Club racers fly through gates by a live video view and crash several times in an afternoon. We sell to them through hobby shops, from a catalogue, and need a ready-to-fly first-person-view racing quadcopter that a buyer can fly on the first day and mend at the field with hand tools. Shops will stock few different spares.

It flies in dry weather, from 0 to 40 °C, over grass and dust. The race class allows propellers up to 127 mm across and four lithium polymer cells. Pilots own chargers with XT60 and five-pin JST XH plugs, and goggles for 5.8 GHz. Shops stock cameras with a 26 mm case and M12 lens, antennas with SMA threads, and propellers with a 5 mm bore. Packs travel loose in bags, so keys must not reach cells or their tabs. The motors must stop if the radio link is lost.

| Need | Target or limit |
|---|---|
| Yearly volume | 3,000 |
| Outline with propellers turning | at most 370 × 330 mm |
| Mass with battery, without payload | at most 700 g |
| Payload | 120 g action camera on a 12 mm strap |
| Full thrust with payload | at least 3 times the weight |
| Top speed | at least 90 km/h |
| Race flight | 2.5 min at a mean of 370 W |
| Rough handling | 100 N down on any motor while the body is held |
| Camera angle | level to 40° up, set by the pilot |
| Battery change | within 15 s, no tools |
| Replacing a broken arm or motor | within 10 min, no soldering |
| Works cost, without radio and charger | at most €250 |

**Design reasoning**

**1. What the race asks for**

At the mass limit with payload the craft weighs 0.82 kg × 9.81 = 8.0 N. Three times that is 24 N, or 6 N a rotor. I size each motor's mount for 9 N. The worst load that the brief puts in figures is a hand: 100 N down on one motor while the other hand holds the body. A crash can be harder.

**2. Rotors as close as the body allows**

The motors stand 202 mm apart across and 166 mm along. With 127 mm propellers that sweeps 329 × 293 mm and leaves 39 mm between front and rear tips. Filling the 370 × 330 mm limit would lengthen each arm by about 27 mm and raise its root moment by half. Moving the rotors closer would put more of each disc over the shell, which it already overlaps by about 9 mm.

**3. Direct drive and a coarse propeller**

Gears would add mass and teeth to strip in a crash, so each propeller sits on its motor. The motor is an outrunner with a 22 × 6 mm stator, 2345 rpm/V. It gives 0.0041 N m/A × 22 A = 0.090 N m, and I count on 0.087. I estimate 6.4 N of thrust from that.

At 90 km/h, 25 m/s ÷ 0.127 m of pitch needs 11,800 rpm before slip. A 3 inch pitch would need 19,700 rpm, about all I expect under load. So I take stock 5 × 5 three-blade propellers.

Two shielded 4 × 9 × 4 bearings carry the rotor. The shaft slides through them by hand, and a clip and washer take the thrust, so the rotor can be drawn out for service.

**4. Arms that break alone**

One moulding with body and arms would be scrapped by one broken arm. Carbon plates would be cut afresh for every craft and leave the wiring exposed. I choose four identical plug-in arms in PA6-GF30: 12,000 a year from one mould, which helps to hold the €250, and one spare for the shop to stock.

Each speed controller lies in its arm. On a central board, all three contacts at the joint would carry motor current; here two carry power and the third a signal. The plug is rated 15 A, 30 A in bursts. The race mean is 370 W ÷ 14.8 V ÷ 4 = 6.3 A, with 22 A peaks.

**5. Carrying the hand's 100 N into the body**

The chassis sill is 55 mm from the motor axis, so the moment is 5.5 N m. A deep channel closed by a flat tray makes a box 13 mm high; a one-piece tube would need a long core and give no access for soldering. The flange force is 5.5 N m ÷ 11.6 mm = 470 N, about 15 MPa on average in the 1.5 mm top; I estimate peaks of 30 MPa along the arm.

Where the tray bears on the sill I estimate 55 to 60 MPa, about half the strength of damp nylon. Two M3 screws go up through chassis and arm into the cover. The root runs 12 mm past them, under ribs of the cover, which widens the base that resists tipping. I estimate 180 to 310 N at an insert.

**6. A pack that slides sideways**

A race uses 370 W × 2.5/60 h = 15.4 Wh. Four 1300 mAh cells hold 19.2 Wh; 1000 mAh would hold only 14.8.

A soft pack under a strap is cheaper, but leaves the cells exposed. I put them in a welded PC-ABS V0 case that forms the belly. It is offered up 8 mm to one side and pushed home, which also mates the XT60. Crosswise travel lets the four hooks, not the latch alone, take a nose-on blow. A thumb pad frees the latch, at about 10 N by estimate. The craft's plug floats on foam by at least 0.35 mm a side, so its contacts do not carry the pack.

**7. Cover, camera and air**

The cover is PC-ABS with 1.5 mm walls. The camera pivots between two cheeks on M2 screws. Rubber washers, squeezed from 2 to 1.6 mm, hold its angle, and the cover stops it at both ends. The screws have nylon patches, because liquid thread lock would crack the plastic. Intakes behind the nose and two vents at the tail let air through. Two slots in the fairing take the payload's strap.

**8. A quiet gyro and one main board**

The main board is screwed hard to four bosses because the arms plug into it. The gyro has its own board on 5 mm of soft foam, joined by a slack flat cable, so that it rocks at about 100 Hz, below hover speed (about 150 rev/s). The video transmitter sheds its 3 W through a thermal pad into the board's copper.

Two 12 AWG wires bring in the battery's current. The camera and antenna leads lie in loops that let the cover lift 70 mm. Loss of the link stops the motors through the processor, and the gate drivers' inputs are held low during a reset.

**Making**

- Cover, button, chassis, arms, trays and battery case: injection moulded, with draft, rounded inside corners and 3° where mould halves shut on each other. The chassis forms its hooks through floor windows, without slides. The cover needs two slides for the pivots and one drilled antenna hole.
- Motor bases and bells: 7075 aluminium, turned, milled and anodised.
- Shafts: stainless 420, turned, hardened and ground. Flux rings: mild steel, turned from tube.
- Boards: FR4, etched and soldered. Pads, tapes and slot caps: die-cut.
- Bought: stators, magnets, bearings, propellers, cells, camera, radios, connectors and fasteners.

**Assembly and service**

1. Build and balance the rotors; clip them into their bases.
2. Fix each motor in its arm with two screws, solder its wires to the controller's underside, then close the tray with the other two.
3. Fit inserts, pads, battery plug and receiver to the chassis, then the populated main board, and solder the battery's wires to it from above.
4. Slide in the arms. Plug in the camera and antenna leads, lower the cover and drive eight screws from below.
5. Fit antenna and propellers. Weld the battery case and slide it on.

To change an arm, take off the pack, remove two screws and pull the arm out. The cover stays on.

**Check against the brief**

- Volume, 3,000: met for the moulds; the busiest make 4 × 3,000 = 12,000 pieces a year, about 50 a working day.
- Outline: met, 329 × 293 mm; the antenna stays inside it.
- Mass: to be weighed. I budgeted 550 g; the pieces add up to about 626 g, because of wall thickness and deep arms.
- Payload: the strap slots are about 15 mm long, so a 12 mm strap fits; how firmly the camera sits on the fairing is to be tested.
- Thrust: to be tested; 25.7 N ÷ 7.3 N = 3.5 with the current limit given below.
- Speed: to be tested.
- Flight: to be tested; it uses 80 % of the pack's energy.
- 100 N on a motor: to be tested, first at the sill and the inserts.
- Crashes: not shown; the blow that breaks an arm, and what it does to chassis, hooks and cover, must be worked out and tested.
- Camera, 0 to 40°: met; the cover's stops stand at these two angles.
- Battery change: no tools; time to be tested.
- Arm or motor change: no soldering, since the arm is replaced whole; time to be tested.
- Keys: met for the cells and tabs, which are closed off. The balance pins stand 4.7 mm below the lid's face, where a key could still reach them; 5 A fuses limit the harm, but the window needs a cap, which isn't in the model yet.
- Link loss: to be tested.
- Interfaces and class limits: met, with XT60, JST XH, SMA, M12, 5 mm bore, 5.8 GHz video, 127 mm propellers and four cells.
- Weather and dust: to be tested, with the speed controllers at 40 °C and the cells at 0 °C; the motors are open and only the bearings are shielded.
- Cost: not costed; parts, moulds and labour must be priced before release. One arm mould, a chassis without slides and stock propellers serve it.

Four motors at 24 A each would draw 96 A from cells rated 1.3 Ah × 70 = 91 A, which could overheat them and start a fire. So each speed controller limits its motor to 22 A, 88 A in all, which cuts full thrust from about 28 N to 28 N × 22/24 = 25.7 N. As 88 A is only 3 % under the cells' rating, their temperature at full throttle is still to be measured.

Two more weak spots stay open. The arm's first bending mode, estimated at 205 to 230 Hz, lies within the rotors' speed range, so the rotors must be balanced. That doesn't move the mode: to clear 330 rev/s the arm must be more than (330 ÷ 205)² = 2.6 times as stiff, or its shaking worked out and shown to be harmless. Nothing cuts off the cells when they run low in flight, since the craft would fall; it only warns at 14 V. I have to ask the client whether that is enough, or add a forced landing to the main board's program.

design.py (build123d, millimetres) builds the pieces and their assembly, and ends with product, the parts list, where each made piece names the folder of its shop programs. Its other words: bodies: what moves as one, the first standing still; joins: how the copies of a body hold; joints: a tree, each at 0 in the pose drawn; holds_by: the pair that keeps a setting, or hand, or load; stops: copies that meet at the end of a range; cables: drawn only; order: each copy with the way it comes from, and how far; show: about six seconds of the product at work; set: formed after fitting; yearly: how many are made in a year; spec: the ratings, loads, sizes and flows of such a product; drives: what moves each axis; tools: tool points with their payload; balances: it walks, flies, swims or balances. Part 1 of 3:

FILE: design.py
"""Racing quadcopter: nose toward -y, belly on the floor."""
import math
from functools import cache

from build123d import *


# ---------------------------------------------------------------- layout
MOTOR_X, MOTOR_Y, ARM_ANGLE = 101, 83, 30
# name, side, end, way of turning seen from above (+1 anticlockwise), angle of a blade, angle of a spoke
ROTORS = [("front left", 1, -1, -1, 89.5, 16), ("front right", -1, -1, 1, 95.5, 26), ("rear right", -1, 1, -1, 274, 52), ("rear left", 1, 1, 1, 263, 58)]
QUARTER = [(50.2, 0), (51.2, 11), (53.8, 21.5), (56.7, 31.5), (58, 41), (56.7, 50.5), (52, 59.5), (43.5, 66.8), (31, 72.5), (16, 75.9), (0, 77)]  # waisted outline
WALL, DRAFT, SHUT_DRAFT = 1.5, 1.5, 3
CORNER_R, RIB_R = 0.7, 0.5  # inside the mouldings: where walls meet, and at the roots of ribs and bosses
M3_CLEAR, M2_CLEAR, INSERT_D, INSERT_L = 3.4, 2.2, 4, 6
VOLTS, MOTOR_AMPS, MOTOR_KV, FLIGHT_MINUTES = 14.8, 22, 2345, 2.5

# ---------------------------------------------------------------- top cover
RIM_Z, CROWN_Z, NOSE_Z = 35, 51, 44.6  # heights
DOME_FULLNESS = 2.2  # 2 would be an ellipse
DOME_SIZES = [1, 0.988, 0.958, 0.91, 0.84, 0.75, 0.65, 0.55, 0.45, 0.35, 0.26, 0.19, 0.14, 0.1, 0.07, 0.05]
INTAKE_Y, INTAKE_LIP_Y, INTAKE_X = -27.8, -22, 38
NOSE = [(43.8, -27.5), (44.7, -35), (43.8, -42), (40, -50), (33, -58), (22, -68)]  # side of the recess across the nose
# y, half width of the flat top, corner radius, lean of the flank, height
FAIRING = [(-70, 1, 4.6, 2, 70.4), (-66, 4.6, 4.6, 2, 70.4), (-60, 8, 4.6, 2, 70.4), (-52, 10, 4.6, 2, 70.4), (-42, 10.5, 4.6, 2, 70.4), (-32, 10.4, 4.7, 2, 70.4),
           (-22, 8.2, 7, 3.5, 69.7), (-13, 5.3, 8, 9, 67), (-4, 3, 8, 16, 62.5), (5, 1.6, 6.5, 22, 57.5), (13, 1, 5, 26, 53.2), (20, 0.6, 4, 28, 49.6)]
FAIRING_FOOT_Z = 39
CHEEK = [(-32.5, 73), (-33.5, 66.5), (-38, 62), (-48, 56), (-58, 49.5), (-65, 45.8), (-72, 43.2)]  # y, z of the cheeks' edge
WELL = [(13.1, -33.6), (13.1, -46), (12.4, -54), (10.2, -60.5), (6.5, -64.8)]  # half width and y of the floor under the lens
STRAP_FROM, STRAP_TO, STRAP_W, STRAP_EDGE_R = (11.2, -17.5), (8.2, -5), 2.6, 0.3
VENT_X, VENT_Z, VENT_LEAN = 13.3, 42.2, 20
EDGE_R, FAIRING_BLEND, BOSS_BLEND, VENT_BLEND = 0.6, 1, 1.5, 1
VENT = [(45, 7.8), (50, 5.8), (55, 3.4), (60, 1.9), (66.5, 1.3)]  # y, half width of the NACA duct's floor
SMA_Y, SMA_Z, SMA_RISE, SMA_BOSS_R, SMA_WALL, SMA_HOLE = 68.7, 47.7, 20, 5.9, 1.8, 6.5  # SMA bulkhead hole
BUTTON_AT, BUTTON_D, BUTTON_SEAT_Z, BUTTON_NECK, BUTTON_LEDGE = (35.5, 9.6), 14.2, 41.5, 12, 1.2
BUTTON_SKIN, BUTTON_GAP, BUTTON_KEY_W, SWITCH_H = 0.7, 0.7, 2.4, 1
PIVOT_Y, PIVOT_Z, PIVOT_PAD_X, PIVOT_PAD_D, PIVOT_HOLE = -29, 51, 16.3, 7, 2.2
COVER_BOSS_D, COVER_BOSS_DEEP, COVER_RIB = 7.2, INSERT_L + 1, 0.9
KEY_INSET, KEY_TOP_Z = (4, 7), 39  # the key that bars the cover from going on back to front

# ---------------------------------------------------------------- arm: origin on the motor's axis, +x toward the body
ARM_BOTTOM_Z, ARM_SPLIT_Z, ARM_TOP_Z = 22, 23.3, RIM_Z  # a deep channel over a flat tray
ARM_SIDE = [(6, 13.7), (35, 9.1), (58.5, 11.6)]
ARM_INSIDE = [(6, 12), (35, 7.6), (61, 9)]  # the walls thicken toward the root, where the bending is greatest
ARM_EDGE_R, TRAY_EDGE_R, ROOT_FROM, ROOT_TO, ROOT_HALF, ROOT_LEAD_IN = 1.8, 0.8, 56.5, 79, 12.2, 0.8
CUP_R, CUP_BORE_R, CUP_RIM_Z, MOTOR_Z = 16.2, 14.5, 35.6, 31.4
ARM_SCREWS, ARM_TUBE_D = [(67, -9), (67, 9)], 6
MOTOR_SCREWS = [(r * math.cos(math.radians(a)), r * math.sin(math.radians(a))) for r, a in ((8, 45), (9.5, 135), (8, 225), (9.5, 315))]  # 16 x 19 motor foot
TRAY_SCREWS = MOTOR_SCREWS[1::2]  # these two hold the tray as well
MOTOR_SCREW_Z, SHAFT_CLEAR, WIRE_SLOT, WIRE_SLOT_W = MOTOR_Z - 2.7, 8, (7.5, 13), 6.4
KEY_PLAY, KEY_H, SPIGOT_D, SPIGOT_H, SPIGOT_BORE, LIP = 0.1, 3, 8.4, 1.2, 6.2, (0.9, 1.2)
ESC_FROM, ESC_TO, ESC_HALF, ESC_END_HALF, ESC_RESTS, ESC_FLOAT = 18.5, ROOT_TO - WALL - 0.2, 6.9, 7.9, (22, 59.5), 0.2
PHASE_X, PHASE_PITCH = 21.5, 3.6

# ---------------------------------------------------------------- chassis
FLOOR_Z, FLOOR_TOP_Z, CHASSIS_WALL, RIB, CHASSIS_R = 19.2, 20.6, 1.4, 1.1, 0.6
CHASSIS_SIDE = [(FLOOR_Z, 1.8), (27, 0.7), (RIM_Z, 0)]  # z, inset from the outline
BOARD_Z, BOARD_T, BOARD_HALF_W, BOARD_HALF_L, BOARD_HOLE = 25.4, 1.6, 46, 53, 3.2
BOARD_TOP_Z = BOARD_Z + BOARD_T
MAIN_BOARD_T = 1.2  # thinner than the others, to save weight; its top is level with the speed controllers'
MAIN_BOARD_Z = BOARD_TOP_Z - MAIN_BOARD_T
BOARD_SCREWS = [(x, y) for x in (-37, 37) for y in (-19, 19)]
USB_Y, USB_W, USB_SILL_Z = 11.5, 12.6, 23.5  # passes the largest Micro-B overmould, 10.6 x 8.5
TONGUE_ROOT_X, TONGUE_W, TONGUE_SLIT, THUMB_TOP_Z = -20, 9, 1.2, 31  # the battery's latch: 10 N on the thumb pad lifts its tooth clear
FLOOR_WINDOWS = [(22, 43, -11, 11), (-16, 12, -26, -14), (-1, 18, -54, -36), (-13, 13, 34, 46)]
PACK_PADS, PACK_PAD, PACK_PAD_SUNK = [(11, 12), (24, -22)], (14, 10, 2), 1.3  # firm foam, squeezed by a quarter, keeps the pack down on its hooks
CRADLE_X, CRADLE_FLOAT = (-7.6, 8.5), 0.4  # the battery plug floats, so that the hooks and not the contacts carry the pack

# ---------------------------------------------------------------- battery
LID_TOP_Z, LID_T, LID_INSET, LID_BEVEL, TUB_WALL = 19, 1.3, 3.2, 0.25, 1.2  # heights
LID_Z = LID_TOP_Z - LID_T
BELLY = [(1.9, LID_Z), (2.4, 6), (5, 0.3), (16, 0)]  # inset and z of the control points of the belly's curve
LID_PLAY, WELD_RIDGE, WELD_FLASH = 0.25, (0.8, 0.35), (0.2, 0.9)  # width and height of the energy director on the tub's rim, and of the bead that it melts into
SLOTS = [(18, 39, 1), (-25, 8, -1), (18, -40.5, 1), (-25, -56.5, -1)]  # x of the wide end, y, side of the narrow part
SLOT_L, SLOT_W, SLOT_NECK_L, SLOT_NECK_W, HOOK_L, HOOK_T, HOOK_PLAY, SLIDE = 15, 6.4, 6, 2.2, 12, 1.5, 0.15, 8
HOOK_RAMP, NECK_LEAD_IN = (2.5, 0.8), 0.6
POCKET_Z, SKIRT, SLOT_CAP = LID_Z - HOOK_T - 0.3, 1.2, (23.8, 9.2, 0.5)  # each slot is a closed pocket
DIMPLES, DIMPLE_D, DIMPLE_DEEP = [(-47.5, 41.5), (-47.5, -41.5)], 5.5, 0.4
LATCH, LATCH_DEEP, LATCH_PLAY, LATCH_LAND, LATCH_RAMP = (-40, -4.7), 1.2, 0.15, 0.6, 30
LABEL_AT, LABEL = (4.3, -26.5), (24.5, 56)
XT60_Y, XT60_W, XT60_H, XT60_PITCH, XT60_NOSE, XT60_PIN = 58.4, 15.5, 8.1, 7.2, 7.7, 3.5  # XT60
RECESS_END_X = 9  # the socket's shoulder is flush with it, so that a plug goes right home
XT60_MALE_X, XT60_CUP, XT60_GROOVE = (RECESS_END_X - 16.1, RECESS_END_X - 0.1), (4.3, 5), (-5.6, -4, 1)  # XT60H-M: housing, solder cups, the groove of its sheath
XT60_FEMALE_X, XT60_LEG_X, XT60_HOLE = (RECESS_END_X, RECESS_END_X + 5.5), RECESS_END_X + 7.65, 2.7  # XT60PW-F
XT60_TABS, XT60_TAB_SLOT = [(XT60_LEG_X - 6, side * 6.75) for side in (1, -1)], (1.7, 0.6)
BATTERY_WIRE_X, BATTERY_WIRE_HOLE = -18.5, 3.4  # 12 AWG
CELL_T, CELL_W, CELL_L, CELL_X, CELL_END_Y, CELL_Z = 6.2, 30, 87, 15.25, 32, 7.5
TAB_X, TAB_W, TAB_L = 6.5, 7, 9
PACK_BOARD_Z = CELL_Z - BOARD_T / 2
PACK_TOP_Z = PACK_BOARD_Z + BOARD_T
KEEPER_Z, KEEPER_T = PACK_TOP_Z + 0.15, 1.4
XT60_Z = PACK_TOP_Z + XT60_H / 2
TAPE = (14, 10, 1)
CRADLE_Z = PACK_TOP_Z - TAPE[2]
RECESS_Z = CRADLE_Z - RIB - CRADLE_FLOAT
BALANCE_AT, BALANCE_WINDOW, BALANCE_PITCH, BALANCE_H = (-36.5, 17), (7.5, 16.5), 2.5, 7  # JST XH
BALANCE_LEG, BALANCE_REST_W = 11, 8  # the board's leg runs on past the socket, and is held between a rib of the tub and a wall of the lid
BALANCE_REST_Y = BALANCE_AT[1] - (BALANCE_WINDOW[1] + KEEPER_T) / 2
PACK_PEGS, PEG_D, PEG_TOP_Z, PEG_LEAD_IN = [(-36.5, 38), (34, 56)], 2.4, PACK_TOP_Z + 1.2, 0.5
PAD, PAD_Y, PAD_CORNER = (50, 10, 6), (-22, 22), 2  # soft foam, squeezed by a third

# ---------------------------------------------------------------- 2206 motor: z from its foot
MOTOR_D, FOOT_T, TUBE_D, TUBE_TOP, COLLAR_D = 27.9, 3.6, 11, 12.4, 12.2
BEARING_BORE, BEARING_D, BEARING_W, BEARING_INNER_D, SHOULDER_D = 4, 9, 4, 5.6, 8  # 684 bearing
BALL_D, BALL_CIRCLE_D, BALL_PLAY = 1.6, 6.5, 0.02
BEARING_SEAT = BEARING_D - 0.005  # K6
JOURNAL_D = BEARING_BORE - 0.01  # f5: the shaft slides through both bearings by hand, so that no force goes through their balls and the rotor draws out
BEARING_Z = (0.2, TUBE_TOP - BEARING_W)
FOOT_NOTCH_R, FOOT_NOTCH_W = 7.2, 6.4
STATOR_D, STATOR_H, STATOR_Z, TEETH, COIL_OVER = 22, 6, 5.7, 12, 1.4
RING_BORE, RING_Z, RING_H, MAGNETS, MAGNET_H, AIR_GAP = 25.9, 5.1, 9.5, 14, 7, 0.2
BACK_IRON_BORE, BACK_IRON_H = 25.1, 6.2  # 1.4 mm of iron behind the magnets; above it the ring is bored out for the bell's spigot
MAGNET_SPAN, COMB_W, COMB_H = 0.82, 0.85, 0.8  # share of its pitch that a magnet takes; teeth on the bell stand between the magnets
SPIGOT_Z, BELL_BORE, BELL_CEILING, BELL_RIM_TOP, BELL_EDGE, BELL_TOP, SEAT_D = 12.2, 24, 13.8, 15.6, 0.4, 18, 12
SPOKES, SPOKE_W, WINDOW_R, WINDOW_CORNER = 5, 2.8, (6.4, 11.8), 1.2
HUB_BORE, PRESS, BOND_PLAY = 5.2, 0.03, 0.02
SHAFT_END, SHAFT_TOP, STUD_D, STUD_PITCH, THREAD_FROM, RELIEF_D, RELIEF_W = -2, 32, 5, 0.8, 23.8, 3.9, 1.5  # M5
SHAFT_STEP_D, SHAFT_COLLAR_D, SHAFT_COLLAR_Z, SHAFT_FILLET = 5.5, 6.8, 12.9, 0.15  # the largest blend that the bearing's corner clears
WASHER_T, CLIP_T, CLIP_GROOVE_D = 0.5, 0.6, 3.2  # DIN 6799 3.2
CLIP_Z = BEARING_Z[0] - WASHER_T - CLIP_T

# ---------------------------------------------------------------- 5 x 5 x 3 propeller
PROP_R, PROP_HUB_D, PROP_HUB_H, PROP_BORE, BLADES, BLADE_Z, CAMBER = 63.5, 13.2, 7, 5.05, 3, 3.5, 0.18
TRAILING_EDGE, LEADING_EDGE = 0.3, 0.45
# radius, trailing edge, leading edge, rise between them, thickness; the first rows blend into the hub
BLADE = [(1.2, -6.3, 6.3, 2.6, 3.8), (3.5, -6.4, 6.6, 3.2, 3.5), (6, -5.4, 6.5, 3.8, 2.8), (9, -4.7, 6.8, 4.4, 2.1), (15, -4.4, 8.8, 5.5, 1.7), (22, -4.3, 10.2, 5.7, 1.45), (30, -4.2, 10.3, 5.7, 1.3),
         (39, -4.1, 9.4, 5.4, 1.15), (48, -4, 7.8, 4.5, 1), (56, -3.9, 5.7, 3.2, 0.8), (64, -3.8, 2.8, 1.8, 0.55)]
NUT_H = 6.2

# ---------------------------------------------------------------- camera, radios, connectors
TILT, TILT_RANGE = 15, (0, 40)
CAMERA_W, CAMERA_H, CAMERA_BACK, CAMERA_FRONT, CAMERA_NECK, LENS_FRONT = 25.4, 25, 3, 11.5, 22.2, 33.5
LENS_D, LENS_PITCH, LENS_IN = 12, 0.5, 6  # M12 lens mount
PIVOT_DEEP, M2_WASHER_T, M2_NUT_H = 5, 0.3, 1.6  # M2 threads in the case
FRICTION_T = 2  # as cut; squeezed to 1.6
VTX_AT, VTX, VTX_HOLES, VTX_COAX, THERMAL_PAD_T = (33, 0), (22, 28, 5), [(-7.5, -10.5), (7.5, 10.5)], (-6, 10), 0.5
VTX_SCREWS = [(VTX_AT[0] + x, VTX_AT[1] + y) for x, y in VTX_HOLES]
RECEIVER_AT, RECEIVER = (0, -63), (22, 12, 3.5)
GYRO_AT, GYRO_BOARD, GYRO_PAD = (5, -1), (18, 20), (16, 16, 5)  # on soft foam it rocks at about 100 Hz, below the rotors' speed
RIBBON_Y, RIBBON_MOUTH = (4.5, 26), 4.4  # the flat cable's sockets on gyro board and main board
RIBBON_NETS = ["GYRO_INT", "+3V3", "GND", "GND", "SCK", "MOSI", "GYRO_CS", "MISO"]
# MR30PW, right angle, three poles: plus, minus, signal
PLUG_W, PLUG_H, PLUG_NOSE, PLUG_POLES, PLUG_HOLE, PLUG_TAB_Y, PLUG_TAB_HOLE = 11.5, 5.2, 6.1, (-3.5, 0, 3.5), 1.9, 6.5, 1
PLUG_LEG_X, PLUG_TAB_X = ROOT_TO - 8.05, ROOT_TO - 3.05  # MR30PW-FB
SOCKET_LEG_X, SOCKET_TAB_X = ROOT_TO + 13.3, ROOT_TO + 3.3  # MR30PW-M
LEADS = {"camera": (-29, -13), "transmitter": (15, -16), "receiver": (-6, -39)}  # JST GH sockets, all with the same order of pins
LEAD_PITCH = 1.25
SMA_D, SMA_PITCH, SMA_AF, SMA_THREAD_OUT = 6.35, 0.706, 8, 12  # SMA, 1/4-36
ANTENNA_PLUG, ANTENNA_STEM, ANTENNA_BEND, ANTENNA_BEND_R, ANTENNA_CAP = (5.8, 15.3), 51, 43, 12, (16.5, 11)


def tan(degrees):
    return math.tan(math.radians(degrees))


ARMS = [Location((sx * MOTOR_X, sy * MOTOR_Y, 0), (0, 0, 90 + sx * (90 + sy * ARM_ANGLE))) for _, sx, sy, *_ in ROTORS]
MOTORS = [arm * Pos(0, 0, MOTOR_Z) for arm in ARMS]
SMA_PLACE = Location((0, SMA_Y, SMA_Z), (SMA_RISE - 90, 0, 0))  # z runs out along the antenna
CAMERA_PLACE = Location((0, PIVOT_Y, PIVOT_Z), (90 - TILT, 0, 0))  # z runs out along the lens


# ================================================================ shapes that several pieces share
def outline(z, inset=0.0, size=1.0):
    """The waisted outline at height z, moved inward by inset and then scaled."""
    half = [(x, -y) for x, y in QUARTER[:0:-1]] + QUARTER
    ring = [Vector(p) for p in half + [(-x, y) for x, y in half[-2:0:-1]]]
    points = []
    for before, here, after in zip(ring[-1:] + ring, ring, ring[1:] + ring[:1]):
        along = ((here - before).normalized() + (after - here).normalized()).normalized()
        points.append((here + Vector(-along.Y, along.X) * inset) * size + Vector(0, 0, z))
    steps = [0.0]
    for here, after in zip(ring, ring[1:] + ring[:1]):
        steps.append(steps[-1] + (after - here).length)
    return Wire([Edge.make_spline(points, periodic=True, parameters=steps)])


def waisted(levels, ruled=False):
    return Solid.make_loft([outline(*level) for level in levels], ruled)


def on_outline(k, sx, sy):
    """A place on the outline whose x points outward."""
    (x0, y0), (x, y), (x1, y1) = QUARTER[k - 1:k + 2]
    return Location((sx * x, sy * y, 0), (0, 0, math.degrees(math.atan2(sy * (x0 - x1), sx * (y1 - y0)))))


def block(x0, x1, y0, y1, z0, z1, draft=DRAFT):
    """A block with these sizes at z0, which narrows toward z1."""
    lean = abs(z1 - z0) * tan(draft)
    (x0, x1), (y0, y1) = sorted((x0, x1)), sorted((y0, y1))
    with BuildPart() as solid:
        for z, less in ((z0, 0), (z1, lean)):
            with BuildSketch(Plane.XY.offset(z)), Locations(((x0 + x1) / 2, (y0 + y1) / 2)):
                Rectangle(x1 - x0 - 2 * less, y1 - y0 - 2 * less)
        loft(ruled=True)
    return solid.part


def post(x, y, d, z0, z1, draft=1.0):
    """A round post of diameter d at z0, which narrows toward z1."""
    at = Plane((x, y, z0), x_dir=(1, 0, 0), z_dir=(0, 0, z1 - z0))
    height = abs(z1 - z0)
    return Solid.make_cone(d / 2, d / 2 - height * tan(draft), height, at) if draft else Solid.make_cylinder(d / 2, height, at)


def level(edges, z):
    """The edges that lie flat at this height."""
    return edges.filter_by(lambda edge: all(abs((edge @ f).Z - z) < 0.01 for f in (0, 0.4, 1)))


def section(points):
    """The half section of a round piece, from (radius, z)."""
    with BuildSketch(Plane.XZ) as sketch:
        with BuildLine():
            Polyline(*points, close=True)
        make_face()
    return sketch.sketch


# ================================================================ top cover
def dome(wall=0.0):
    return waisted([(RIM_Z + (CROWN_Z - wall - RIM_Z) * (1 - size ** DOME_FULLNESS) ** (1 / DOME_FULLNESS), wall, size) for size in DOME_SIZES])


def fairing(wall=0.0):
    """The teardrop over the camera, or the room in it."""
    rows = [(y, flat, r - wall, lean, top - wall * 1.05) for y, flat, r, lean, top in FAIRING if not wall or y > WELL[2][1]]
    with BuildPart() as solid:
        for y, flat, r, lean, top in rows:
            high = top - FAIRING_FOOT_Z
            a = math.radians(lean)
            shoulder = (flat + r * math.cos(a), high - r + r * math.sin(a))
            foot = shoulder[0] + shoulder[1] * tan(lean)
            with BuildSketch(Plane((0, y, FAIRING_FOOT_Z), x_dir=(1, 0, 0), z_dir=(0, -1, tan(SHUT_DRAFT) * (y < -55)))):
                with BuildLine():
                    Polyline((-shoulder[0], shoulder[1]), (-foot, 0), (foot, 0), shoulder)
                    RadiusArc(shoulder, (flat, high), -r)
                    Line((flat, high), (-flat, high))
                    RadiusArc((-flat, high), (-shoulder[0], shoulder[1]), -r)
                make_face()
        loft()
        if wall:  # it ends inside the well, so that the cheeks are solid
            split(bisect_by=Plane.XZ.offset(6 - WELL[0][1]), keep=Keep.BOTTOM)
    return solid.part


def nose_step(wall=0.0):
    """The flat recess across the nose, or the wall under it, which stops short at the intakes and leaves them open."""
    with BuildPart() as solid:
        for z in (NOSE_Z - wall, CROWN_Z + 2):
            lean = (z - NOSE_Z) * tan(SHUT_DRAFT)
            side = [(x + wall + (z - NOSE_Z) * tan(20), y + (wall + lean) * (k == 0)) for k, (x, y) in enumerate(NOSE)]
            (x0, y0), (x1, y1), lip, sill = side[0], side[-1], INTAKE_LIP_Y + wall + lean, INTAKE_Y + lean
            with BuildSketch(Plane.XY.offset(z)):
                with BuildLine():
                    if wall:
                        inner, outer = PIVOT_PAD_X + 1.2 + lean, INTAKE_X - lean
                        half = [(inner, lip - 0.7), (inner, sill), (outer, sill), (outer, y0 + 1.5), (x0, y0)]
                        Polyline(*[(-x, y) for x, y in half[::-1]], *half)
                    else:
                        ThreePointArc((-x0, y0), (0, lip), (x0, y0))
                    for way in (1, -1):
                        Spline([(way * x, y) for x, y in side])
                    Polyline((x1, y1), (x1, y1 - 10), (-x1, y1 - 10), (-x1, y1))
                make_face()
        loft(ruled=True)
    return solid.part


def camera_well(wall=0.0):
    """The hollow between the cheeks, whose floor stops the camera at level; or the wall round it."""
    floor = PIVOT_Z - CAMERA_H / 2
    with BuildPart() as solid:
        for z in (floor - wall * 0.75, CHEEK[0][1] + 1):
            more = (z - floor) * tan(1) + wall
            back = WELL[0][1] + (z - floor) * tan(SHUT_DRAFT if wall else 1) - wall
            side = [(WELL[0][0] + more, back)] + [(x + more, y - more * 0.25 * k) for k, (x, y) in enumerate(WELL[1:], 1)]
            with BuildSketch(Plane.XY.offset(z)):
                with BuildLine():
                    for way in (1, -1):
                        Spline([(way * x, y) for x, y in side])
                    for x, y in (side[0], side[-1]):
                        Line((-x, y), (x, y))
                make_face()
        loft(ruled=True)
        fillet(solid.faces().sort_by(Axis.Z)[0].edges().sort_by(Axis.Y)[:-1], CORNER_R + wall * 0.75)
    return solid.part


def vent(side, wall=0.0):
    """A NACA duct, or the wall round it, which ends just short of the mouth."""
    with BuildPart() as solid:
        for z in (VENT_Z - wall, CROWN_Z):
            more = (z - VENT_Z) * tan(VENT_LEAN) + wall * 1.15
            mouth = VENT[0][0] + (1.1 if wall else 0.2) - (z - VENT_Z) * tan(SHUT_DRAFT + bool(wall))
            edge = [(VENT[0][1] + more, mouth)] + [(half + more, y) for y, half in VENT[1:]]
            with BuildSketch(Plane((side * VENT_X, 0, z))):
                with BuildLine():
                    for way in (1, -1):
                        Spline([(way * x, y) for x, y in edge], tangents=[(-way * 0.36, 1), (0, 1)])
                    (x0, y0), (x1, y1) = edge[0], edge[-1]
                    ThreePointArc((x1, y1), (0, y1 + x1), (-x1, y1))
                    Line((-x0, y0), (x0, y0))
                make_face()
        loft(ruled=True)
        if not wall:
            fillet(solid.faces().sort_by(Axis.Z)[0].edges().sort_by(Axis.Y)[1:], VENT_BLEND)
    return solid.part


def antenna_boss(wall=0.0):
    r, flare, deep = SMA_BOSS_R - wall, math.radians(2 if wall else 14), 8
    x, y = r * math.cos(flare), r * math.sin(flare)
    foot = x + (y + deep) * math.tan(flare)
    with BuildPart() as solid:
        with BuildSketch(Plane(SMA_PLACE).offset(-SMA_WALL * bool(wall))):
            with BuildLine():
                ThreePointArc((x, -y), (0, -r), (-x, -y))
                Polyline((-x, -y), (-foot, deep), (foot, deep), (x, -y))
            make_face()
        extrude(amount=22, dir=-Plane(SMA_PLACE).z_dir)
        if not wall:
            fillet(solid.faces().sort_by(Axis(SMA_PLACE))[-1].edges().sort_by(Axis.Z)[1:], 0.7)
        split(bisect_by=Plane.XY.offset(FAIRING_FOOT_Z + (0.5 if wall else 1)))
    return solid.part


def pivot_seats():
    """The two pads on which the camera screws bear."""
    r, foot, draft = PIVOT_PAD_D / 2, NOSE_Z - 1, 0.7
    half = PIVOT_PAD_X + (PIVOT_Z - 1 - foot) * tan(draft)
    with BuildPart() as seats:
        with BuildSketch(Plane.YZ):
            with Locations((PIVOT_Y, PIVOT_Z)):
                Circle(r)
            Polygon((PIVOT_Y - r - 0.3, foot), (PIVOT_Y + r + 0.3, foot), (PIVOT_Y + r, PIVOT_Z), (PIVOT_Y - r, PIVOT_Z), align=None)
        extrude(amount=half + 1, both=True)
        add(block(-half, half, PIVOT_Y - 2 * r, PIVOT_Y + 2 * r, foot, PIVOT_Z + 2 * r, draft), mode=Mode.INTERSECT)
    return seats.part


def cover_bosses():
    return [tuple((arm * Pos(x, y)).position)[:2] for arm in ARMS for x, y in ARM_SCREWS]


def cover_ribs():
    """Ribs from the rim past each boss, which bear on the arm's root from end to end, and the one that meets the chassis's key if the cover is turned round."""
    spans = [(x0, x1, y) for x, y in ARM_SCREWS for x0, x1 in ((ROOT_FROM - 6, x - INSERT_D / 2 - 1), (x + INSERT_D / 2 + 1, ROOT_TO - 0.5))]
    ribs = [arm * block(x0, x1, y - COVER_RIB / 2, y + COVER_RIB / 2, RIM_Z, CROWN_Z, -0.6) for arm in ARMS for x0, x1, y in spans]
    return ribs + [on_outline(9, -1, -1) * block(-KEY_INSET[1] + 0.4, -KEY_INSET[1] + 0.4 + COVER_RIB, -2.5, 2.5, RIM_Z, CROWN_Z, -0.6)]


def button_key(play, z0, z1):
    """The lug that keeps the button's slanted top in line with the dome, or its notch."""
    return block(-BUTTON_D / 2 + 0.3 - play, 0.5 - BUTTON_NECK / 2, -BUTTON_KEY_W / 2 - play, BUTTON_KEY_W / 2 + play, z0, z1, 0)


@cache
def cover_skin():
    with BuildPart() as skin:
        add(dome())
        add(nose_step(), mode=Mode.SUBTRACT)
        fillet([edge for edge in skin.edges(Select.NEW) if (edge @ 0.5).Z > NOSE_Z + 0.1], EDGE_R)
        add(fairing())
        fillet(skin.edges(Select.NEW), FAIRING_BLEND)
        add(antenna_boss())
        fillet(skin.edges(Select.NEW), BOSS_BLEND)
        add([vent(1), vent(-1)], mode=Mode.SUBTRACT)
        fillet(skin.edges(Select.NEW), EDGE_R)
        with BuildSketch(Plane.YZ):  # the cheeks fall from the roof's edge to the chin
            with BuildLine():
                Spline(CHEEK)
                Polyline(CHEEK[-1], (CHEEK[-1][0], CHEEK[0][1]), CHEEK[0])
            make_face()
        extrude(amount=PIVOT_PAD_X + 1, both=True, mode=Mode.SUBTRACT)
        add(pivot_seats())
        add(camera_well(), mode=Mode.SUBTRACT)
        with BuildSketch(Plane.XY.offset(CROWN_Z + 1)):  # strap slots
            for side in (1, -1):
                SlotArc(Edge.make_line((side * STRAP_FROM[0], STRAP_FROM[1]), (side * STRAP_TO[0], STRAP_TO[1])), STRAP_W - 0.4)
        extrude(amount=20, taper=-1, mode=Mode.SUBTRACT)
        fillet(skin.edges(Select.NEW), STRAP_EDGE_R)  # the lower lips would be knife edges, and cut the strap
        add(post(*BUTTON_AT, BUTTON_D, BUTTON_SEAT_Z, CROWN_Z, -1), mode=Mode.SUBTRACT)
        add(post(*BUTTON_AT, BUTTON_NECK, BUTTON_SEAT_Z - 3, BUTTON_SEAT_Z + 1, 0), mode=Mode.SUBTRACT)
        add(Pos(*BUTTON_AT) * button_key(0.1, BUTTON_SEAT_Z - 3, BUTTON_SEAT_Z + 1), mode=Mode.SUBTRACT)
    return skin.part


@cache
def cover_room():
    with BuildPart() as room:
        add(dome(WALL))
        add(nose_step(WALL), mode=Mode.SUBTRACT)
        add(fairing(WALL))
        add(antenna_boss(1.2))
        add([vent(1, WALL - 0.2), vent(-1, WALL - 0.2)], mode=Mode.SUBTRACT)
        add(camera_well(WALL + 0.4), mode=Mode.SUBTRACT)
        fillet([edge for edge in room.edges(Select.NEW) if (edge @ 0.5).Y < WELL[0][1] - 6], CORNER_R)
        add(post(*BUTTON_AT, BUTTON_D + 2.4, BUTTON_SEAT_Z - BUTTON_LEDGE, CROWN_Z, -1), mode=Mode.SUBTRACT)
        fillet(room.edges(Select.NEW), CORNER_R)
        add([post(x, y, COVER_BOSS_D, RIM_Z, CROWN_Z, -1).cut(post(x, y, M3_CLEAR, RIM_Z, CROWN_Z, 0.6)) for x, y in cover_bosses()], mode=Mode.SUBTRACT)
        add(cover_ribs(), mode=Mode.SUBTRACT)
        add([block(side * (SMA_AF / 2 + 0.1), side * SMA_BOSS_R, SMA_Y - 5.5, SMA_Y, SMA_Z + 4, SMA_Z - 3, 0.6) for side in (1, -1)], mode=Mode.SUBTRACT)  # flats that hold the socket's hexagon
        add([post(x, y, INSERT_D, RIM_Z, RIM_Z + COVER_BOSS_DEEP, 0.6) for x, y in cover_bosses()])
    return room.part


def cover_side_holes():
    """The two camera pivots and the antenna socket's hole."""
    pivots = [Solid.make_cylinder(PIVOT_HOLE / 2, 6, Plane((side * (PIVOT_PAD_X - 4), PIVOT_Y, PIVOT_Z), z_dir=(side, 0, 0))) for side in (1, -1)]
    return pivots + [Solid.make_cylinder(SMA_HOLE / 2, 4, Plane(SMA_PLACE).offset(-3))]


def make_top_cover():
    with BuildPart() as cover:
        add(cover_skin())
        add(cover_room(), mode=Mode.SUBTRACT)
        add(cover_side_holes(), mode=Mode.SUBTRACT)
    return cover.part


def button_pocket():
    """The hollow under the button's skin, round its stem."""
    with BuildPart() as pocket:
        add(post(0, 0, BUTTON_NECK - 2.4, BUTTON_SEAT_Z - 4, CROWN_Z, 1))
        add(Pos(-BUTTON_AT[0], -BUTTON_AT[1]) * dome(BUTTON_SKIN), mode=Mode.INTERSECT)
        add(post(0, 0, 3, BOARD_TOP_Z, CROWN_Z, -1), mode=Mode.SUBTRACT)
    return pocket.part


BUTTON_STEM_Z = BOARD_TOP_Z + THERMAL_PAD_T + VTX[2] + SWITCH_H + BUTTON_GAP


def make_button():
    """A rubber cap, flush with the dome; its stem presses the transmitter's switch."""
    r, neck, under = BUTTON_D / 2 - 0.2, BUTTON_NECK / 2 - 0.05, BUTTON_SEAT_Z - BUTTON_LEDGE
    with BuildPart() as button:
        revolve(section([(0, under - 1.5), (neck - 0.3, under - 1.5), (neck + 0.45, under - 0.4), (neck + 0.45, under), (neck, under), (neck, BUTTON_SEAT_Z),
                         (r, BUTTON_SEAT_Z), (r - 0.1, CROWN_Z), (0, CROWN_Z)]), Axis.Z)
        add(Pos(-BUTTON_AT[0], -BUTTON_AT[1]) * dome(), mode=Mode.INTERSECT)
        add(button_key(0, under - 0.4, BUTTON_SEAT_Z))
        add(button_pocket(), mode=Mode.SUBTRACT)
        add(post(0, 0, 3 + 2 * (BUTTON_STEM_Z - BOARD_TOP_Z) * tan(1), BUTTON_STEM_Z, under - 1.5, -1))
    return button.part


# ================================================================ arm
def arm_bar(side, z0, z1, edge=0.0, inset=0.0):
    """The waisted beam, drafted from z0 toward z1 and rounded there."""
    (x0, y0), (x1, y1), (x2, y2) = [(x, y - inset) for x, y in side]
    with BuildPart() as bar:
        with BuildSketch(Plane((0, 0, z0), x_dir=(1, 0, 0), z_dir=(0, 0, z1 - z0))):
            with BuildLine():
                ThreePointArc((x0, -y0), (x1, -y1), (x2, -y2))
                Line((x2, -y2), (x2, y2))
                ThreePointArc((x2, y2), (x1, y1), (x0, y0))
                Line((x0, y0), (x0, -y0))
            make_face()
        extrude(amount=abs(z1 - z0), taper=DRAFT)
        if edge:
            fillet(bar.faces().sort_by(Axis.Z)[-1 if z1 > z0 else 0].edges().sort_by(SortBy.LENGTH)[-2:], edge)
    return bar.part


def arm_root(z1):
    """The end that slides into the chassis: it widens gently out of the beam, and has a lead-in."""
    half = [(ROOT_FROM, ROOT_HALF - 1.4), (ROOT_FROM + 3, ROOT_HALF), (ROOT_TO - ROOT_LEAD_IN, ROOT_HALF), (ROOT_TO, ROOT_HALF - ROOT_LEAD_IN)]
    with BuildPart() as root:
        with BuildSketch(Plane((0, 0, ARM_SPLIT_Z), x_dir=(1, 0, 0), z_dir=(0, 0, z1 - ARM_SPLIT_Z))):
            Polygon(*[(x, -y) for x, y in half], *half[::-1], align=None)
        extrude(amount=abs(z1 - ARM_SPLIT_Z), taper=1)
    return root.part


@cache
def arm_skin():
    with BuildPart() as skin:
        add(post(0, 0, 2 * CUP_R, ARM_SPLIT_Z, CUP_RIM_Z))
        fillet(skin.edges().sort_by(Axis.Z)[-1], 0.5)
        add(arm_bar(ARM_SIDE, ARM_SPLIT_Z, ARM_TOP_Z, ARM_EDGE_R))
        add(arm_root(ARM_TOP_Z))
        add(post(0, 0, 2 * CUP_BORE_R, MOTOR_Z, CUP_RIM_Z + 1, -1), mode=Mode.SUBTRACT)
        fillet(level(skin.edges(), MOTOR_Z), CORNER_R)
    return skin.part


@cache
def arm_room():
    with BuildPart() as room:
        add(arm_bar(ARM_INSIDE, ARM_SPLIT_Z, ARM_TOP_Z - WALL))
        add(post(0, 0, 2 * CUP_R - 0.4, ARM_SPLIT_Z, CUP_RIM_Z, -0.6), mode=Mode.SUBTRACT)
        add(post(0, 0, 2 * (CUP_R - WALL), ARM_SPLIT_Z, MOTOR_SCREW_Z))
        add(block(ARM_INSIDE[2][0] - 0.6, ROOT_TO - WALL, WALL - ROOT_HALF, ROOT_HALF - WALL, ARM_SPLIT_Z, ARM_TOP_Z - WALL, 1))
        add([post(x, y, ARM_TUBE_D, ARM_SPLIT_Z, RIM_Z, -0.6) for x, y in ARM_SCREWS], mode=Mode.SUBTRACT)
        fillet(level(room.edges(), ARM_TOP_Z - WALL), CORNER_R)
        fillet(level(room.edges(), MOTOR_SCREW_Z), CORNER_R)
        for side in (1, -1):
            for x in ESC_RESTS:  # ribs over the speed controller, which floats enough for its plug to find the socket
                add(block(x - RIB / 2, x + RIB / 2, side * (ESC_HALF - 0.9), side * ROOT_HALF, BOARD_TOP_Z + ESC_FLOAT, RIM_Z, -1), mode=Mode.SUBTRACT)
        add([post(x, y, M3_CLEAR + 0.2, ARM_SPLIT_Z, RIM_Z, 0.6) for x, y in ARM_SCREWS])
        add([post(x, y, M3_CLEAR, MOTOR_SCREW_Z, MOTOR_Z, 0) for x, y in MOTOR_SCREWS])
        add([post(x, y, SPIGOT_D, MOTOR_SCREW_Z, MOTOR_SCREW_Z + SPIGOT_H) for x, y in TRAY_SCREWS])
        add(post(0, 0, SHAFT_CLEAR, MOTOR_SCREW_Z, MOTOR_Z))
        add(block(*WIRE_SLOT, -WIRE_SLOT_W / 2, WIRE_SLOT_W / 2, MOTOR_SCREW_Z, MOTOR_Z))  # the phase wires drop through the pad and pass under the cup's wall
        add(block(WIRE_SLOT[1], CUP_R + 1, -PHASE_PITCH - 1, PHASE_PITCH + 1, ARM_SPLIT_Z, BOARD_TOP_Z + 0.5, SHUT_DRAFT))
        add(block(ROOT_TO - 3, ROOT_TO + 1.5, -PLUG_W / 2 - 0.7, PLUG_W / 2 + 0.7, ARM_SPLIT_Z, BOARD_TOP_Z + PLUG_H + 2 * ESC_FLOAT, SHUT_DRAFT))
    return room.part


def make_arm():
    with BuildPart() as arm:
        add(arm_skin())
        add(arm_room(), mode=Mode.SUBTRACT)
    return arm.part


def tray_bores():
    """The wells in which two of the motor's screws sit."""
    return [post(x, y, SPIGOT_BORE + 0.2, ARM_BOTTOM_Z, MOTOR_SCREW_Z) for x, y in TRAY_SCREWS]


def make_arm_tray():
    """The beam's lower flange: two spigots in the motor's pad and two keys in the root take its pull, and a lip holds the channel's sides."""
    lip_top, key_from, key_to = ARM_SPLIT_Z + LIP[1], ARM_SCREWS[0][0] + ARM_TUBE_D / 2 + KEY_PLAY, ROOT_TO - WALL - KEY_PLAY
    with BuildPart() as lip:
        add(arm_bar(ARM_INSIDE, ARM_SPLIT_Z, lip_top, inset=KEY_PLAY))
        add(arm_bar(ARM_INSIDE, lip_top, ARM_SPLIT_Z, inset=KEY_PLAY + LIP[0]), mode=Mode.SUBTRACT)
        add(block(ESC_FROM, ROOT_FROM - 6, -ROOT_HALF, ROOT_HALF, ARM_SPLIT_Z, lip_top, 60), mode=Mode.INTERSECT)  # it runs out before the chassis's sill
    with BuildPart() as tray:
        add(post(0, 0, 2 * CUP_R, ARM_SPLIT_Z, ARM_BOTTOM_Z, 2))
        fillet(tray.edges().sort_by(Axis.Z)[0], TRAY_EDGE_R)
        add(arm_bar(ARM_SIDE, ARM_SPLIT_Z, ARM_BOTTOM_Z, TRAY_EDGE_R - 0.1))
        add(arm_root(ARM_BOTTOM_Z))
        add(lip.part)
        for side in (1, -1):
            add(block(key_from, key_to, side * (ESC_END_HALF + 0.4), side * (ROOT_HALF - WALL - KEY_PLAY), ARM_SPLIT_Z, ARM_SPLIT_Z + KEY_H, 1))
            add([block(x - RIB / 2, x + RIB / 2, side * (ESC_HALF - 0.9), side * (ESC_HALF + 1.3), ARM_SPLIT_Z, BOARD_Z, 1) for x in ESC_RESTS])
        add([post(x, y, SPIGOT_D + 0.1, ARM_SPLIT_Z, MOTOR_SCREW_Z + SPIGOT_H) for x, y in TRAY_SCREWS])
        add(tray_bores(), mode=Mode.SUBTRACT)
        add([post(x, y, M3_CLEAR, ARM_BOTTOM_Z, MOTOR_Z, 0) for x, y in TRAY_SCREWS + ARM_SCREWS], mode=Mode.SUBTRACT)
        with BuildSketch(Plane.XY.offset(ARM_BOTTOM_Z)), Locations((ARM_SIDE[1][0], 0)), GridLocations(0, 5, 1, 2):  # cooling slots under the transistors, along the pull
            SlotOverall(14, 1.8)
        extrude(amount=ARM_SPLIT_Z - ARM_BOTTOM_Z, mode=Mode.SUBTRACT)
    return tray.part


# ================================================================ chassis
def hook_sizes(x, y, side):
    """Where a hook sits in its stepped slot: x from and to; y of the stem's back, the stem's front and the toe."""
    end, back = x + SLOT_L + SLOT_NECK_L - 0.1, y + side * (SLOT_W / 2 - HOOK_PLAY)
    return end - HOOK_L, end, back, back - side * (SLOT_NECK_W - 2 * HOOK_PLAY), back - side * (SLOT_W - 2 * HOOK_PLAY)


def hook_window(x, y, side):
    """The window over a hook's toe, which forms its top and the ramp that draws the lid up."""
    (start, end, _, front, toe), (run, drop), over = hook_sizes(x, y, side), HOOK_RAMP, 0.3
    with BuildPart() as window:
        add(block(start - over, end + over, front, toe - side * over, LID_Z, BOARD_Z, -SHUT_DRAFT))
        with BuildSketch(Plane.XZ.offset(-front)):
            Polygon((end - run, LID_Z), (end + over, LID_Z - drop * (1 + over / run)), (end + over, LID_Z), align=None)
        extrude(amount=abs(toe - front) + over, dir=(0, -side, 0))
    return window.part


def latch_tooth():
    """Square on the side that holds, so that a pull draws it deeper; a ramp on the side that the pack meets."""
    (x, y), d, tip = LATCH, DIMPLE_D - 2 * LATCH_PLAY, LID_TOP_Z - LATCH_DEEP
    with BuildPart() as tooth:
        add(post(x, y, d, FLOOR_Z, tip))
        split(bisect_by=Plane((x - d / 2 + LATCH_LAND, y, tip), z_dir=(-tan(LATCH_RAMP), 0, 1)))
    return tooth.part


GUIDES = [on_outline(k, sx, sy) for k in (2, 9) for sx in (1, -1) for sy in (1, -1)]
CRADLE_HALF = XT60_W / 2 + CRADLE_FLOAT


def pad_pocket(x, y, wall=0.0):
    w, l = PACK_PAD[0] / 2 + 0.4 + wall, PACK_PAD[1] / 2 + 0.4 + wall
    return block(x - w, x + w, y - l, y + l, FLOOR_Z, FLOOR_Z + PACK_PAD_SUNK + wall)


@cache
def chassis_skin():
    hooks = [hook_sizes(*slot) for slot in SLOTS]
    with BuildPart() as skin:
        add(waisted(CHASSIS_SIDE))
        add([place * block(-4.6, -2.3, -RIB / 2, RIB / 2, RIM_Z, RIM_Z + 1.5, 4) for place in GUIDES]  # rib tips that locate the cover's rim
            + [on_outline(9, 1, 1) * block(-KEY_INSET[1], -KEY_INSET[0], -RIB / 2, RIB / 2, RIM_Z, KEY_TOP_Z, 1)]
            + [block(start, end, back, front, FLOOR_Z, LID_Z, 0) for start, end, back, front, _ in hooks]  # battery hooks: stems and toes
            + [block(start, end, back, toe, LID_Z, LID_Z - HOOK_T, 10) for start, end, back, _, toe in hooks]
            + [latch_tooth(), block(*CRADLE_X, XT60_Y - CRADLE_HALF - 1.65, XT60_Y + CRADLE_HALF + 1.65, FLOOR_Z, CRADLE_Z - RIB, SHUT_DRAFT)])
        add([pad_pocket(x, y) for x, y in PACK_PADS] + [post(x, y, 6.9, FLOOR_Z, FLOOR_Z + 2, 45) for x, y in cover_bosses()], mode=Mode.SUBTRACT)  # ISO 10642 M3
        add([post(x, y, M3_CLEAR, FLOOR_Z, ARM_BOTTOM_Z, 0) for x, y in cover_bosses()], mode=Mode.SUBTRACT)
    return skin.part


def arm_channel():
    """What stands on the floor round one arm's root: side walls, a pad that the root's end bears on, two screw seats and a rib to the middle."""
    foot = FLOOR_TOP_Z - 0.5
    with BuildPart() as channel:
        add([block(ROOT_FROM - 2, ROOT_TO, side * (ROOT_HALF + 0.4), side * (ROOT_HALF + 1.9), RIM_Z - 2, foot, -1) for side in (1, -1)])
        add(block(ROOT_TO - 4, ROOT_TO - 0.3, -ROOT_HALF - 1, ROOT_HALF + 1, ARM_BOTTOM_Z, foot, -1))
        add(block(ROOT_TO - 2, ROOT_TO + 26, -RIB / 2, RIB / 2, ARM_BOTTOM_Z, foot, -1))
        add([post(x, y, 9, ARM_BOTTOM_Z, foot, -1) for x, y in ARM_SCREWS])
    return channel.part


def latch_slits():
    """They free the tongue in the floor, and with it a strip of the side wall, which is the thumb pad."""
    y, half, outside = LATCH[1], TONGUE_W / 2, -QUARTER[0][0] - 3
    slits = [block(outside, TONGUE_ROOT_X, y + side * half, y + side * (half + TONGUE_SLIT), FLOOR_Z - 0.2, RIM_Z, -SHUT_DRAFT) for side in (1, -1)]
    return slits + [block(outside + 0.5, -BOARD_HALF_W, y - half - 0.5, y + half + 0.5, RIM_Z, THUMB_TOP_Z, SHUT_DRAFT)]

def floor_openings():
    """The way of the battery's wires, and windows that save weight."""
    with BuildPart() as openings:
        with BuildSketch(Plane.XY.offset(FLOOR_Z - 0.2)):
            for x0, x1, y0, y1 in [*FLOOR_WINDOWS, (BATTERY_WIRE_X - 3.5, CRADLE_X[0] + 3, XT60_Y - 7, XT60_Y + 7)]:
                with Locations(((x0 + x1) / 2, (y0 + y1) / 2)):
                    RectangleRounded(x1 - x0, y1 - y0, 3)
        extrude(amount=ARM_BOTTOM_Z - FLOOR_Z + 0.4)
    return openings.part


def cradle_room():
    """Open at both ends; two ribs stand in the plug's groove and take its push and pull."""
    x0, x1, deep = XT60_GROOVE
    with BuildPart() as room:
        add(block(CRADLE_X[0], XT60_MALE_X[1], XT60_Y - CRADLE_HALF + 0.1, XT60_Y + CRADLE_HALF - 0.1, CRADLE_Z, FLOOR_TOP_Z, -SHUT_DRAFT))  # at its ends the mould shuts steel on steel
        add([block(x0 + 0.4, x1 - 0.15, XT60_Y + side * (CRADLE_HALF - deep + 0.1), XT60_Y + side * (CRADLE_HALF + 1), XT60_Z + XT60_H / 2, CRADLE_Z - 0.5, -0.6) for side in (1, -1)], mode=Mode.SUBTRACT)
    return room.part


@cache
def chassis_room():
    channel = arm_channel()
    gate = block(ROOT_FROM - 5, ROOT_FROM + 5, -ROOT_HALF - 0.25, ROOT_HALF + 0.25, ARM_BOTTOM_Z, RIM_Z, -SHUT_DRAFT)
    with BuildPart() as room:
        add(waisted([(max(z, FLOOR_TOP_Z), inset + CHASSIS_WALL) for z, inset in CHASSIS_SIDE]))
        add([arm * channel for arm in ARMS] + [place * block(-4.6, 0, -RIB / 2, RIB / 2, RIM_Z, FLOOR_TOP_Z, -0.6) for place in GUIDES]
            + [on_outline(9, 1, 1) * block(-KEY_INSET[1], -KEY_INSET[0], -RIB / 2, RIB / 2, RIM_Z, FLOOR_TOP_Z, -0.6)]
            + [post(x, y, COVER_BOSS_D, MAIN_BOARD_Z, FLOOR_TOP_Z, -1) for x, y in BOARD_SCREWS], mode=Mode.SUBTRACT)
        upright = [edge for edge in room.edges(Select.NEW) if abs((edge @ 1).Z - (edge @ 0).Z) > 5]
        fillet([*level(room.edges(), FLOOR_TOP_Z), *upright], CHASSIS_R)
        add([pad_pocket(x, y, 1.2) for x, y in PACK_PADS], mode=Mode.SUBTRACT)
        add([arm * gate for arm in ARMS] + [block(-QUARTER[2][0] - 2, -BOARD_HALF_W, USB_Y - USB_W / 2, USB_Y + USB_W / 2, RIM_Z, USB_SILL_Z, SHUT_DRAFT)])
        add([hook_window(*slot) for slot in SLOTS] + latch_slits() + list(floor_openings().solids()) + [cradle_room()] + [post(x, y, INSERT_D, MAIN_BOARD_Z, FLOOR_Z, 0) for x, y in BOARD_SCREWS])
    return room.part


def make_chassis():
    with BuildPart() as chassis:
        add(chassis_skin())
        add(chassis_room(), mode=Mode.SUBTRACT)
    return chassis.part


# ================================================================ battery
def plug_recess(wall=0.0):
    """The way along which the craft's plug slides into the pack, or the wall round it."""
    with BuildPart() as solid:
        for z, lean, tip in ((RECESS_Z - wall, 0, -32), (LID_TOP_Z, 0.4, -46)):
            more = lean + wall
            near, far, end = XT60_Y - XT60_W / 2 - 2 - more, XT60_Y + XT60_W / 2 + 3 + more, RECESS_END_X + more * 0.7 + wall * 0.2
            with BuildSketch(Plane.XY.offset(z)):
                with BuildLine():
                    Polyline((tip - wall * 1.6, near + 2 + wall * 1.5), (tip - wall * 1.6, near), (end, near), (end, far))
                    Spline((end, far), (-13, far - 0.4), (tip * 0.55 - 9, far - 5.5 + (tip + 32) * 0.02), (tip - wall * 1.6, near + 2 + wall * 1.5))
                make_face()
        loft(ruled=True)
        if not wall:
            fillet(level(solid.edges(), RECESS_Z), RIB_R)
    return solid.part


def skirt(x, y, w, l, z):
    """A wall under the lid, round an opening of w x l."""
    with BuildPart() as wall:
        add(block(x - w / 2 - SKIRT, x + w / 2 + SKIRT, y - l / 2 - SKIRT, y + l / 2 + SKIRT, LID_Z, z, 1))
        add(block(x - w / 2, x + w / 2, y - l / 2, y + l / 2, LID_Z, z, -1), mode=Mode.SUBTRACT)
    return wall.part


def balance_skirt():
    """The wall round the balance socket's window. One end runs on down to the board, and keeps it down when the plug is drawn."""
    x, half = BALANCE_AT[0], BALANCE_WINDOW[0] / 2 + SKIRT
    with BuildPart() as wall:
        add(skirt(*BALANCE_AT, *BALANCE_WINDOW, PACK_TOP_Z + BALANCE_H + 0.2))
        add(block(x - half, x + half, BALANCE_REST_Y - KEEPER_T / 2, BALANCE_REST_Y + KEEPER_T / 2, LID_Z, KEEPER_Z, 1))
    return wall.part


POCKETS = [(x + (SLOT_L + SLOT_NECK_L) / 2, y) for x, y, _ in SLOTS]


@cache
def lid_skin():
    edge = BELLY[0][0]
    lug = block(-edge - TUB_WALL - LID_PLAY - 1.5, -edge - TUB_WALL - LID_PLAY, -3, 3, LID_Z, LID_Z - 1.6, 6)
    with BuildPart() as skin:
        add(waisted([(LID_Z, edge), (LID_TOP_Z - LID_BEVEL, edge + 0.02), (LID_TOP_Z, LID_INSET)], ruled=True))
        add(plug_recess(RIB).intersect(belly(TUB_WALL + 0.4)))  # clear of the tub, so that only the rim meets the lid
        add([post(x, y, 5.2, LID_Z, KEEPER_Z) for x, y in PACK_PEGS])  # posts that keep the board down, and stay clear of it under the welding horn
        add(post(*LATCH, DIMPLE_D + 2.4, LID_Z, LID_Z - RIB))
        add([skirt(x, y, SLOT_CAP[0] - 2 * SKIRT, SLOT_CAP[1] - 2 * SKIRT, POCKET_Z) for x, y in POCKETS] + [balance_skirt()])
        underside = skin.faces().filter_by(Plane.XY).sort_by(SortBy.AREA)[-2:].sort_by(Axis.Z)[0]
        fillet([edge for root in underside.inner_wires() for edge in root.edges()], RIB_R)
        add([on_outline(k, sx, sy) * lug for k, sy in ((1, 1), (2, -1), (4, 1), (6, -1), (9, -1)) for sx in (1, -1)] + [on_outline(8, 1, 1) * lug])  # they centre it in the tub
        add(plug_recess(), mode=Mode.SUBTRACT)
        with BuildSketch(Plane.XY.offset(LID_TOP_Z)):
            half, neck, end = SLOT_W / 2, SLOT_W / 2 - SLOT_NECK_W, SLOT_L + SLOT_NECK_L
            stepped = [(0, -half), (SLOT_L, -half), (SLOT_L, neck - NECK_LEAD_IN), (SLOT_L + NECK_LEAD_IN, neck), (end, neck), (end, half), (0, half)]
            for x, y, side in SLOTS:
                Polygon(*[(x + u, y + side * v) for u, v in stepped[::side]], align=None)
            with Locations(BALANCE_AT):
                RectangleRounded(*BALANCE_WINDOW, 0.8)
        extrude(amount=-LID_T, mode=Mode.SUBTRACT)
        with BuildSketch(Plane.XY.offset(LID_TOP_Z)), Locations(LABEL_AT):
            RectangleRounded(*LABEL, 1)
        extrude(amount=-0.25, mode=Mode.SUBTRACT)
        for x, y in DIMPLES:
            add(post(x, y, DIMPLE_D, LID_TOP_Z, LID_TOP_Z - DIMPLE_DEEP, 60), mode=Mode.SUBTRACT)
        add(post(*LATCH, DIMPLE_D, LID_TOP_Z, LID_Z), mode=Mode.SUBTRACT)
    return skin.part


SOCKET_WINDOW_X, SOCKET_WINDOW_HALF = RECESS_END_X - 0.9, XT60_W / 2 + 0.9


@cache
def lid_room():
    """The window in which the pack's socket stands, and the posts' hollows."""
    with BuildPart() as room:
        add(block(SOCKET_WINDOW_X, RECESS_END_X + 3, XT60_Y - SOCKET_WINDOW_HALF, XT60_Y + SOCKET_WINDOW_HALF, RECESS_Z - RIB - 0.5, XT60_Z + XT60_H / 2 + 0.25, SHUT_DRAFT))
        for x, y in PACK_PEGS:
            add(post(x, y, PEG_D + 0.2, PACK_TOP_Z, LID_Z - 1))
    return room.part


def make_battery_lid():
    with BuildPart() as lid:
        add(lid_skin())
        add(lid_room(), mode=Mode.SUBTRACT)
    return lid.part


def belly(wall=0.0):
    curve, levels = Edge.make_bezier(*BELLY), []
    for k in range(15):
        point = curve.position_at(k / 14) + curve.tangent_at(k / 14).rotate(Axis.Z, 90) * wall
        levels.append((point.Y if k else LID_Z, point.X))
    return waisted(levels)


def cell_fences():
    """Two walls beside the cells, and a low one at their end."""
    far, x = CELL_END_Y - CELL_L, CELL_X + CELL_W / 2 + 0.5
    return [block(side * x, side * (x + RIB), far + 22, CELL_END_Y - 27, CELL_Z + CELL_T / 2, 0.5, -0.6) for side in (1, -1)] + [block(6 - CELL_W, CELL_W - 6, far - 0.5, far - 1.5, PACK_BOARD_Z - 2.5, 0.5, -1)]


@cache
def tub_skin():
    return belly()


@cache
def tub_room():
    sill = block(SOCKET_WINDOW_X + 0.4, SOCKET_WINDOW_X + 1.4, XT60_Y - XT60_W / 2 - 0.2, XT60_Y + XT60_W / 2 + 0.2, PACK_BOARD_Z, 0.5, -1)  # shuts the socket's window below the board
    rest = block(BALANCE_AT[0] - BALANCE_REST_W / 2, BALANCE_AT[0] + BALANCE_REST_W / 2, BALANCE_REST_Y - RIB / 2, BALANCE_REST_Y + RIB / 2, PACK_BOARD_Z, 0.5, -0.6)  # takes the balance plug's push
    with BuildPart() as room:
        add(belly(TUB_WALL))
        add(cell_fences() + [sill] + [post(x, y, 3.6, PACK_BOARD_Z, 0.5, -1) for x, y in PACK_PEGS], mode=Mode.SUBTRACT)
        fillet(room.edges(Select.NEW), RIB_R)
        add([block(x - 4, x + 4, y - RIB / 2, y + RIB / 2, PACK_BOARD_Z - 0.5, 0.5, -1) for x, y in PACK_PEGS]  # gussets that take the plug's push
            + [post(x, y, PEG_D, PACK_BOARD_Z, PEG_TOP_Z) for x, y in PACK_PEGS] + [rest], mode=Mode.SUBTRACT)
        chamfer(level(room.edges(), PEG_TOP_Z), PEG_LEAD_IN)
    return room.part


def rim_ring(outside, inside, z0, z1, narrows=0.0):
    """A ring round the tub's rim, between two insets."""
    with BuildPart() as ring:
        add(waisted([(z0, outside), (z1, outside + narrows)]))
        add(waisted([(z0, inside), (z1, inside - narrows)]), mode=Mode.SUBTRACT)
    return ring.part


def tub_as_moulded():
    """With a 90 degree energy director all round the rim."""
    middle, (width, height) = BELLY[0][0] + TUB_WALL / 2, WELD_RIDGE
    with BuildPart() as tub:
        add(tub_skin())
        add(tub_room(), mode=Mode.SUBTRACT)
        add(rim_ring(middle - width / 2, middle + width / 2, LID_Z, LID_Z + height, height))
    return tub.part


def make_battery_tub():
    """As welded: the horn has melted the energy director into a bead inside the seam."""
    inside = BELLY[0][0] + TUB_WALL
    with BuildPart() as tub:
        add(tub_skin())
        add(tub_room(), mode=Mode.SUBTRACT)
        add(rim_ring(inside - TUB_WALL / 2, inside + WELD_FLASH[0], LID_Z - WELD_FLASH[1], LID_Z))
    return tub.part


def make_cell():
    """A pouch cell lying on z = 0, its two tabs toward +y."""
    with BuildPart() as cell:
        Box(CELL_W, CELL_L, CELL_T, align=(Align.CENTER, Align.MAX, Align.MIN))
        fillet(cell.edges().filter_by(Axis.Y), 1.2)
        with Locations((-TAB_X, 0, BOARD_T / 2), (TAB_X, 0, BOARD_T / 2)):
            Box(TAB_W, TAB_L, 0.3, align=(Align.CENTER, Align.MIN, Align.MIN))
    return cell.part


def die_cut(size, corner=PAD_CORNER, holes=()):
    with BuildPart() as pad:
        with BuildSketch():
            RectangleRounded(*size[:2], corner)
            for x, y, d in holes:
                with Locations((x, y)):
                    Circle(d / 2, mode=Mode.SUBTRACT)
        extrude(amount=size[2])
    return pad.part


CAP_CORNER, THERMAL_PAD, THERMAL_PAD_HOLES = 0.5, (*VTX[:2], THERMAL_PAD_T), [(x, y, 3) for x, y in VTX_HOLES]


def make_cell_pad():
    return die_cut(PAD)


def make_tape():
    return die_cut(TAPE)


def make_pack_pad():
    return die_cut(PACK_PAD)


def make_gyro_pad():
    return die_cut(GYRO_PAD)


def make_slot_cap():
    return die_cut(SLOT_CAP, CAP_CORNER)


def make_thermal_pad():
    return die_cut(THERMAL_PAD, holes=THERMAL_PAD_HOLES)


def xt60_face(less=0.0):
    """The XT60's keyed section: two corners are cut off."""
    w, h, c = XT60_W / 2 - less, XT60_H / 2 - less, 2.4 - less * 0.6
    with BuildSketch() as face:
        Polygon((-w, -h), (w - c, -h), (w, c - h), (w, h - c), (w - c, h), (-w, h), align=None)
    return face.sketch


XT60_POLES = [(-XT60_PITCH / 2, 0), (XT60_PITCH / 2, 0)]
